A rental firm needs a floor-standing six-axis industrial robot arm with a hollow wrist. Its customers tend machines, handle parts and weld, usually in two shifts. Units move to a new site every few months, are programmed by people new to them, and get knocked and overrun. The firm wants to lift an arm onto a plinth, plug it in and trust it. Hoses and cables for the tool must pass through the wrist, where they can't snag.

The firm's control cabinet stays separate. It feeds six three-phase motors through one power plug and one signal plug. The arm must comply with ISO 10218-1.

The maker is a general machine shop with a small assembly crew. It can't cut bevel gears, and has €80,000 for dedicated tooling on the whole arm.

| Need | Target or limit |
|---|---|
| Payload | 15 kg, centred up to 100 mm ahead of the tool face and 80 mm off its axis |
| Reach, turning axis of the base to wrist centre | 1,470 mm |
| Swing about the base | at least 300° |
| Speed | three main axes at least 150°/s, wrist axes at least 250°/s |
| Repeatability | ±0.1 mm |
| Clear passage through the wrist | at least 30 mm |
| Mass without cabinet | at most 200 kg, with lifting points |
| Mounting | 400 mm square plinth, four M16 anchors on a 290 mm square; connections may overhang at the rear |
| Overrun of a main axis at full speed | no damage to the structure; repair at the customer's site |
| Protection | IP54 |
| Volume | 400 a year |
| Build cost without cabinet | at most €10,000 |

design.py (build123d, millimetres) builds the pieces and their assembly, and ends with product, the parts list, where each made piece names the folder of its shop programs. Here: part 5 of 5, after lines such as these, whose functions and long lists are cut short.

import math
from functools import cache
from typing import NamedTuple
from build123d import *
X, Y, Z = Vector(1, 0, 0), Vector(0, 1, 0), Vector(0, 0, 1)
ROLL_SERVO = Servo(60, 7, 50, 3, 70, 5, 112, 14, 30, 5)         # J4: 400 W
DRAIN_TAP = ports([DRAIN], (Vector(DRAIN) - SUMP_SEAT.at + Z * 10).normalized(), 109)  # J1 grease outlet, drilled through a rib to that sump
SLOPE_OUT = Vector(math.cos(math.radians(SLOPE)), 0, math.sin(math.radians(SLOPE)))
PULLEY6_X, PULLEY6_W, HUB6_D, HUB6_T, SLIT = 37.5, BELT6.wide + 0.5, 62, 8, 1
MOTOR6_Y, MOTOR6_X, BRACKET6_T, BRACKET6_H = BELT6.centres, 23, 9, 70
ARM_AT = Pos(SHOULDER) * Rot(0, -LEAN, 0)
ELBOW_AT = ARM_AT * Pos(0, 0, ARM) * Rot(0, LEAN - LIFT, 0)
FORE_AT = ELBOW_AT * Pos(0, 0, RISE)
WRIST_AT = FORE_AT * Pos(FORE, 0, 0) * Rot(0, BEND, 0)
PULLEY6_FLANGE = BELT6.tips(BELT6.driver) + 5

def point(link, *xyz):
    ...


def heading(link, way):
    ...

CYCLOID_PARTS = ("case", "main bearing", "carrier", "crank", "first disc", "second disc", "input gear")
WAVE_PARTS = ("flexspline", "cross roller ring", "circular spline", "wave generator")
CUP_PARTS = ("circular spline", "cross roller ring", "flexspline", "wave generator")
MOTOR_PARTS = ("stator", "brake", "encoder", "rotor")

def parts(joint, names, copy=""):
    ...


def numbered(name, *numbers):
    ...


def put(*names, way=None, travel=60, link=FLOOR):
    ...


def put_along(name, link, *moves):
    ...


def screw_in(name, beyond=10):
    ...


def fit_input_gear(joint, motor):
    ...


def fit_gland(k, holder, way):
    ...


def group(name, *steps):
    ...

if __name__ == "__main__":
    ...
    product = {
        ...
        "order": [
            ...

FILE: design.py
            put("@turret", way=Z, travel=120), screw_in("Deck screw"), put("J1 tube O-ring", way=-Z), put("J1 cable tube", way=-Z, travel=310), screw_in("J1 tube screw"),
            put("J1 cable cap", way=Z), screw_in("J1 cap screw"), put("J1 cable seal", way=Z),
            put("Screw plug-1", way=DRAIN_TAP.out), put("Earth lug-3", way=-Z), put("Earth lug-4", way=-Z), screw_in("Base earth screw"),
            put("Floor gasket", way=-Z), put("Floor plate", way=-Z), screw_in("Floor screw"), put("Well cover", way=Y), screw_in("Well cover screw"),
            put("Neck gasket", way=-X), put("Connector box", way=-X), screw_in("Box screw"), put("Tie bar", way=-X), screw_in("Tie bar screw"), put("Box gasket", way=-X),
            group("connector plate", put("Connector plate"), put("Earth stud", *numbered("Standoff", 1, 2, 3, 4), way=-X), put("Power socket gasket", "Signal socket gasket", "Sealing washer-1", way=-X),
                  put("Power socket", way=-X), screw_in("Power socket screw"), put("Signal socket", way=-X), screw_in("Signal socket screw"),
                  put("Air coupling-1", way=-X), put("Panel nut-1", way=X), *(put(copy, way=X) for copy in ("Earth lug-1", "Earth lug-2", "Earth washer", "Earth nut")),
                  put("Battery board", way=X), screw_in("Board screw")),
            put("@connector plate", way=-X), screw_in("Connector plate screw"),
            group("battery cover", put("Battery cover"), put(*numbered("Standoff", 5, 6), way=-X), put("Battery pack", way=X), screw_in("Battery screw")),
            put("Battery gasket", way=-X), put("@battery cover", way=-X), screw_in("Battery cover screw"),
            put("J2 seal", "Main dowel-3", way=-Y), group("J2 reducer", put(*parts("J2", CYCLOID_PARTS[:-1])), put("J2 O-ring", way=Y)), put("@J2 reducer", way=-Y, travel=100), screw_in("J2 case screw"),
            fit_input_gear("J2", parts("Main", MOTOR_PARTS, "-2")), put("@J2 motor", way=Y, travel=180), screw_in("J2 motor screw"), put("Screw plug-4", way=Y),
            put("Screw plug-3", way=Z), put("Turret lid", way=Z), screw_in("Turret lid screw"),
            fit_gland(1, "Harness bracket", Z), put("@gland 1", way=Y), screw_in("Harness bracket screw"),
            group("J1 motor", put(*parts("Main", MOTOR_PARTS, "-1")), put("J1 pinion", way=-Z), screw_in("J1 pinion screw")), put("J1 motor O-ring", way=Z), put("@J1 motor", way=Z, travel=280), screw_in("J1 motor screw"),
            put("Screw plug-2", way=-Y), put("Blanking plug-1", way=-Y), put("Blanking plug-2", way=SLOPE_OUT), put("Stop pin", way=-Y), put("Buffer", way=-Y),
            fit_gland(2, "Harness plate-1", Y), fit_gland(3, "Harness plate-2", Y),
            group("upper arm", put("Upper arm"), put("Main dowel-4", "Main dowel-5", way=Y),
                  *(put_along(lug, ARM_AT, Y * 10, Z * 14, Y * 60) for lug in numbered("Earth lug", 5, 6)), screw_in("Arm earth screw", 50),
                  put("@gland 2", way=Y), put("@gland 3", way=Y), screw_in("Harness plate screw"), put("Screw plug-5", "Screw plug-6", way=-Y)),
            put("@upper arm", way=-Y, travel=100), put("J2 washer plate", way=-Y), screw_in("J2 output screw"),
            group("J3 reducer", put(*parts("J3", CYCLOID_PARTS[:-1])), put("J3 O-ring", way=Y)), fit_input_gear("J3", parts("J3", MOTOR_PARTS)),
            group("elbow", put("Elbow housing"), put("J3 seal", "Main dowel-6", way=-Y), put("@J3 reducer", way=-Y, travel=80), screw_in("J3 case screw"), put("@J3 motor", way=Y, travel=200), screw_in("J3 motor screw"),
                  put("J3 stop pin", way=-Y), put("J3 buffer", way=-Y), put("Screw plug-7", way=-Y), put("Screw plug-8", way=Y), put("Wrist dowel-1", way=X, link=ELBOW_AT)),
            put("@elbow", way=Y), put("J3 washer plate", way=-Y), screw_in("J3 output screw"),
            group("J4 reducer", put(*parts("J4", WAVE_PARTS)), put("J4 wheel shim", way=-X, link=FORE_AT), put("J4 bevel wheel", way=-X, link=FORE_AT), screw_in("J4 wheel screw")),
            group("J5 motor", put(*parts("J5", MOTOR_PARTS)), put("J5 motor plate", way=-Y), screw_in("J5 motor screw"), put("J5 motor pulley", way=-Y), screw_in("J5 motor pulley screw")),
            group("wrist housing", put("Wrist housing"), put("J5 cable bush", "Wrist dowel-4", way=-Y), put("Wrist dowel-5", way=X, link=WRIST_AT)),
            group("J6 reducer", put(*parts("J6", CUP_PARTS)), put("J6 input pulley", way=-X, link=WRIST_AT), screw_in("J6 clamp screw")),
            group("flange", put("Tool flange"), put("J6 liner seal", "Wrist dowel-6", way=-X, link=WRIST_AT)),
            group("J6 motor", put(*parts("J6", MOTOR_PARTS)), put("J6 motor bracket", way=X, link=WRIST_AT), screw_in("J6 motor screw"),
                  put("J6 motor pulley", way=X, link=WRIST_AT), screw_in("J6 motor pulley screw"), put("J6 jack bush", way=-Y, travel=25)),
            group("forearm cover", put("Forearm cover"), put("Sealing washer-2", "Sealing washer-3", way=Y), put("Air coupling-2", "Tool socket", way=Y), put("Panel nut-2", "Panel nut-3", way=-Y)),
            group("forearm", put("Forearm"), put("J4 cable tube", "Wrist dowel-2", way=-X, travel=160, link=FORE_AT), put("@J4 reducer", way=-X, travel=160, link=FORE_AT), screw_in("J4 output screw"),
                  put("Hose clamp", way=X, link=FORE_AT), screw_in("Hose clamp screw"), put("Wrist dowel-3", way=-Y),
                  put(*parts("J5", WAVE_PARTS), way=-Y), screw_in("J5 unit screw"), put("@J5 motor", way=-Y, travel=150), screw_in("J5 plate screw"), put("J5 belt", way=-Y), put("J5 input pulley", way=-Y), screw_in("J5 input pulley screw"),
                  put("@wrist housing", way=Y, travel=120), screw_in("J5 output screw"), put("J5 lead ramp", way=-Y), screw_in("Lead ramp screw"),
                  # The J6 belt lies slack in its groove while the reducer goes in, in view through the open side. The motor goes in nose first, with its jack bushes screwed back: its pulley is hooked into the belt, and its tail swung down.
                  put("J6 belt", way=Y, travel=120), put("@J6 reducer", way=X, travel=80, link=WRIST_AT), put("Wrist ring", way=X, link=WRIST_AT), screw_in("Wrist ring screw"),
                  put("J6 liner", way=X, travel=160, link=WRIST_AT), *(put_along(name, WRIST_AT, X * -12, Z * 90) for name in ("J6 liner O-ring", "J6 liner nut")),
                  {**put_along("@J6 motor", WRIST_AT, X * -6, Y * 120), "turn": {"at": point(WRIST_AT, PULLEY6_X, MOTOR6_Y + PULLEY6_FLANGE / 2, 0), "axis": heading(WRIST_AT, Z), "angle": -30}},
                  put("J6 bracket washer", way=Y), screw_in("J6 bracket screw"),
                  put("@flange", way=X, link=WRIST_AT), screw_in("Flange screw"),
                  put("Wrist gasket", way=Y), put("Wrist cover", way=Y), screw_in("Wrist cover screw"),
                  put("Belt gasket", way=-Y), put("Belt cover", way=-Y), screw_in("Belt cover screw"), screw_in("Wrist cap screw"), put("Forearm gasket", way=Y), put("@forearm cover", way=Y), screw_in("Forearm cover screw")),
            put("@forearm", way=X, travel=160, link=FORE_AT), screw_in("J4 ring screw"),
            group("J4 pinion", put("J4 pinion carrier"), put("J4 pinion seal", way=Z, link=ELBOW_AT), put("J4 pinion shaft", way=Z, travel=120, link=ELBOW_AT),
                  *(put(f"J4 bearing inner ring-{k}", f"J4 bearing outer ring-{k}", way=Z, link=ELBOW_AT) for k in (1, 2)), put("J4 circlip", way=Z, link=ELBOW_AT),
                  {**put("J4 pinion key"), "path": [heading(ELBOW_AT, X * -4), heading(ELBOW_AT, Z * 40)]},
                  *(put(name, way=Z, link=ELBOW_AT) for name in ("J4 bevel pinion", "J4 pinion washer")), screw_in("J4 pinion screw"), put("J4 carrier shim", way=Z, travel=140, link=ELBOW_AT)),
            put("@J4 pinion", way=-Z, travel=140, link=ELBOW_AT), screw_in("J4 carrier screw"), put(*parts("J4", MOTOR_PARTS), way=-Z, link=ELBOW_AT), screw_in("J4 motor screw", ROLL_SERVO.length),
            group("elbow cover", put("Elbow cover"), put("J4 tube seal", "Screw plug-9", way=-X, link=FORE_AT)), put("@elbow cover", way=-X, link=FORE_AT), screw_in("Elbow cover screw"), put("J4 cable seal", way=-X, link=FORE_AT),
            put("Harness junction", way=Y), screw_in("Junction screw"), put("Plug guard", way=-Y, travel=120), screw_in("Plug guard screw"),
        ],
        "show": [
            {"move": {"J1": 60, "J2": -55, "J3": -25, "J5": -27}, "seconds": 1.3},
            {"move": {"J2": -30, "J3": 15, "J5": -92, "J6": 180}, "seconds": 0.8},
            {"move": {"J1": -115, "J4": 180, "J5": 109}, "seconds": 1.6},
            {"move": {"J2": -60, "J3": -20, "J5": 44, "J6": -180}, "seconds": 1},
            {"move": {"J1": 0, "J2": 0, "J3": 0, "J4": 0, "J5": 0, "J6": 0}, "seconds": 1.6},
        ],
        "stands": False,
        "mounted": ["Base-1"],
        "spec": {"grams": 179000, "ip": 54},
    }
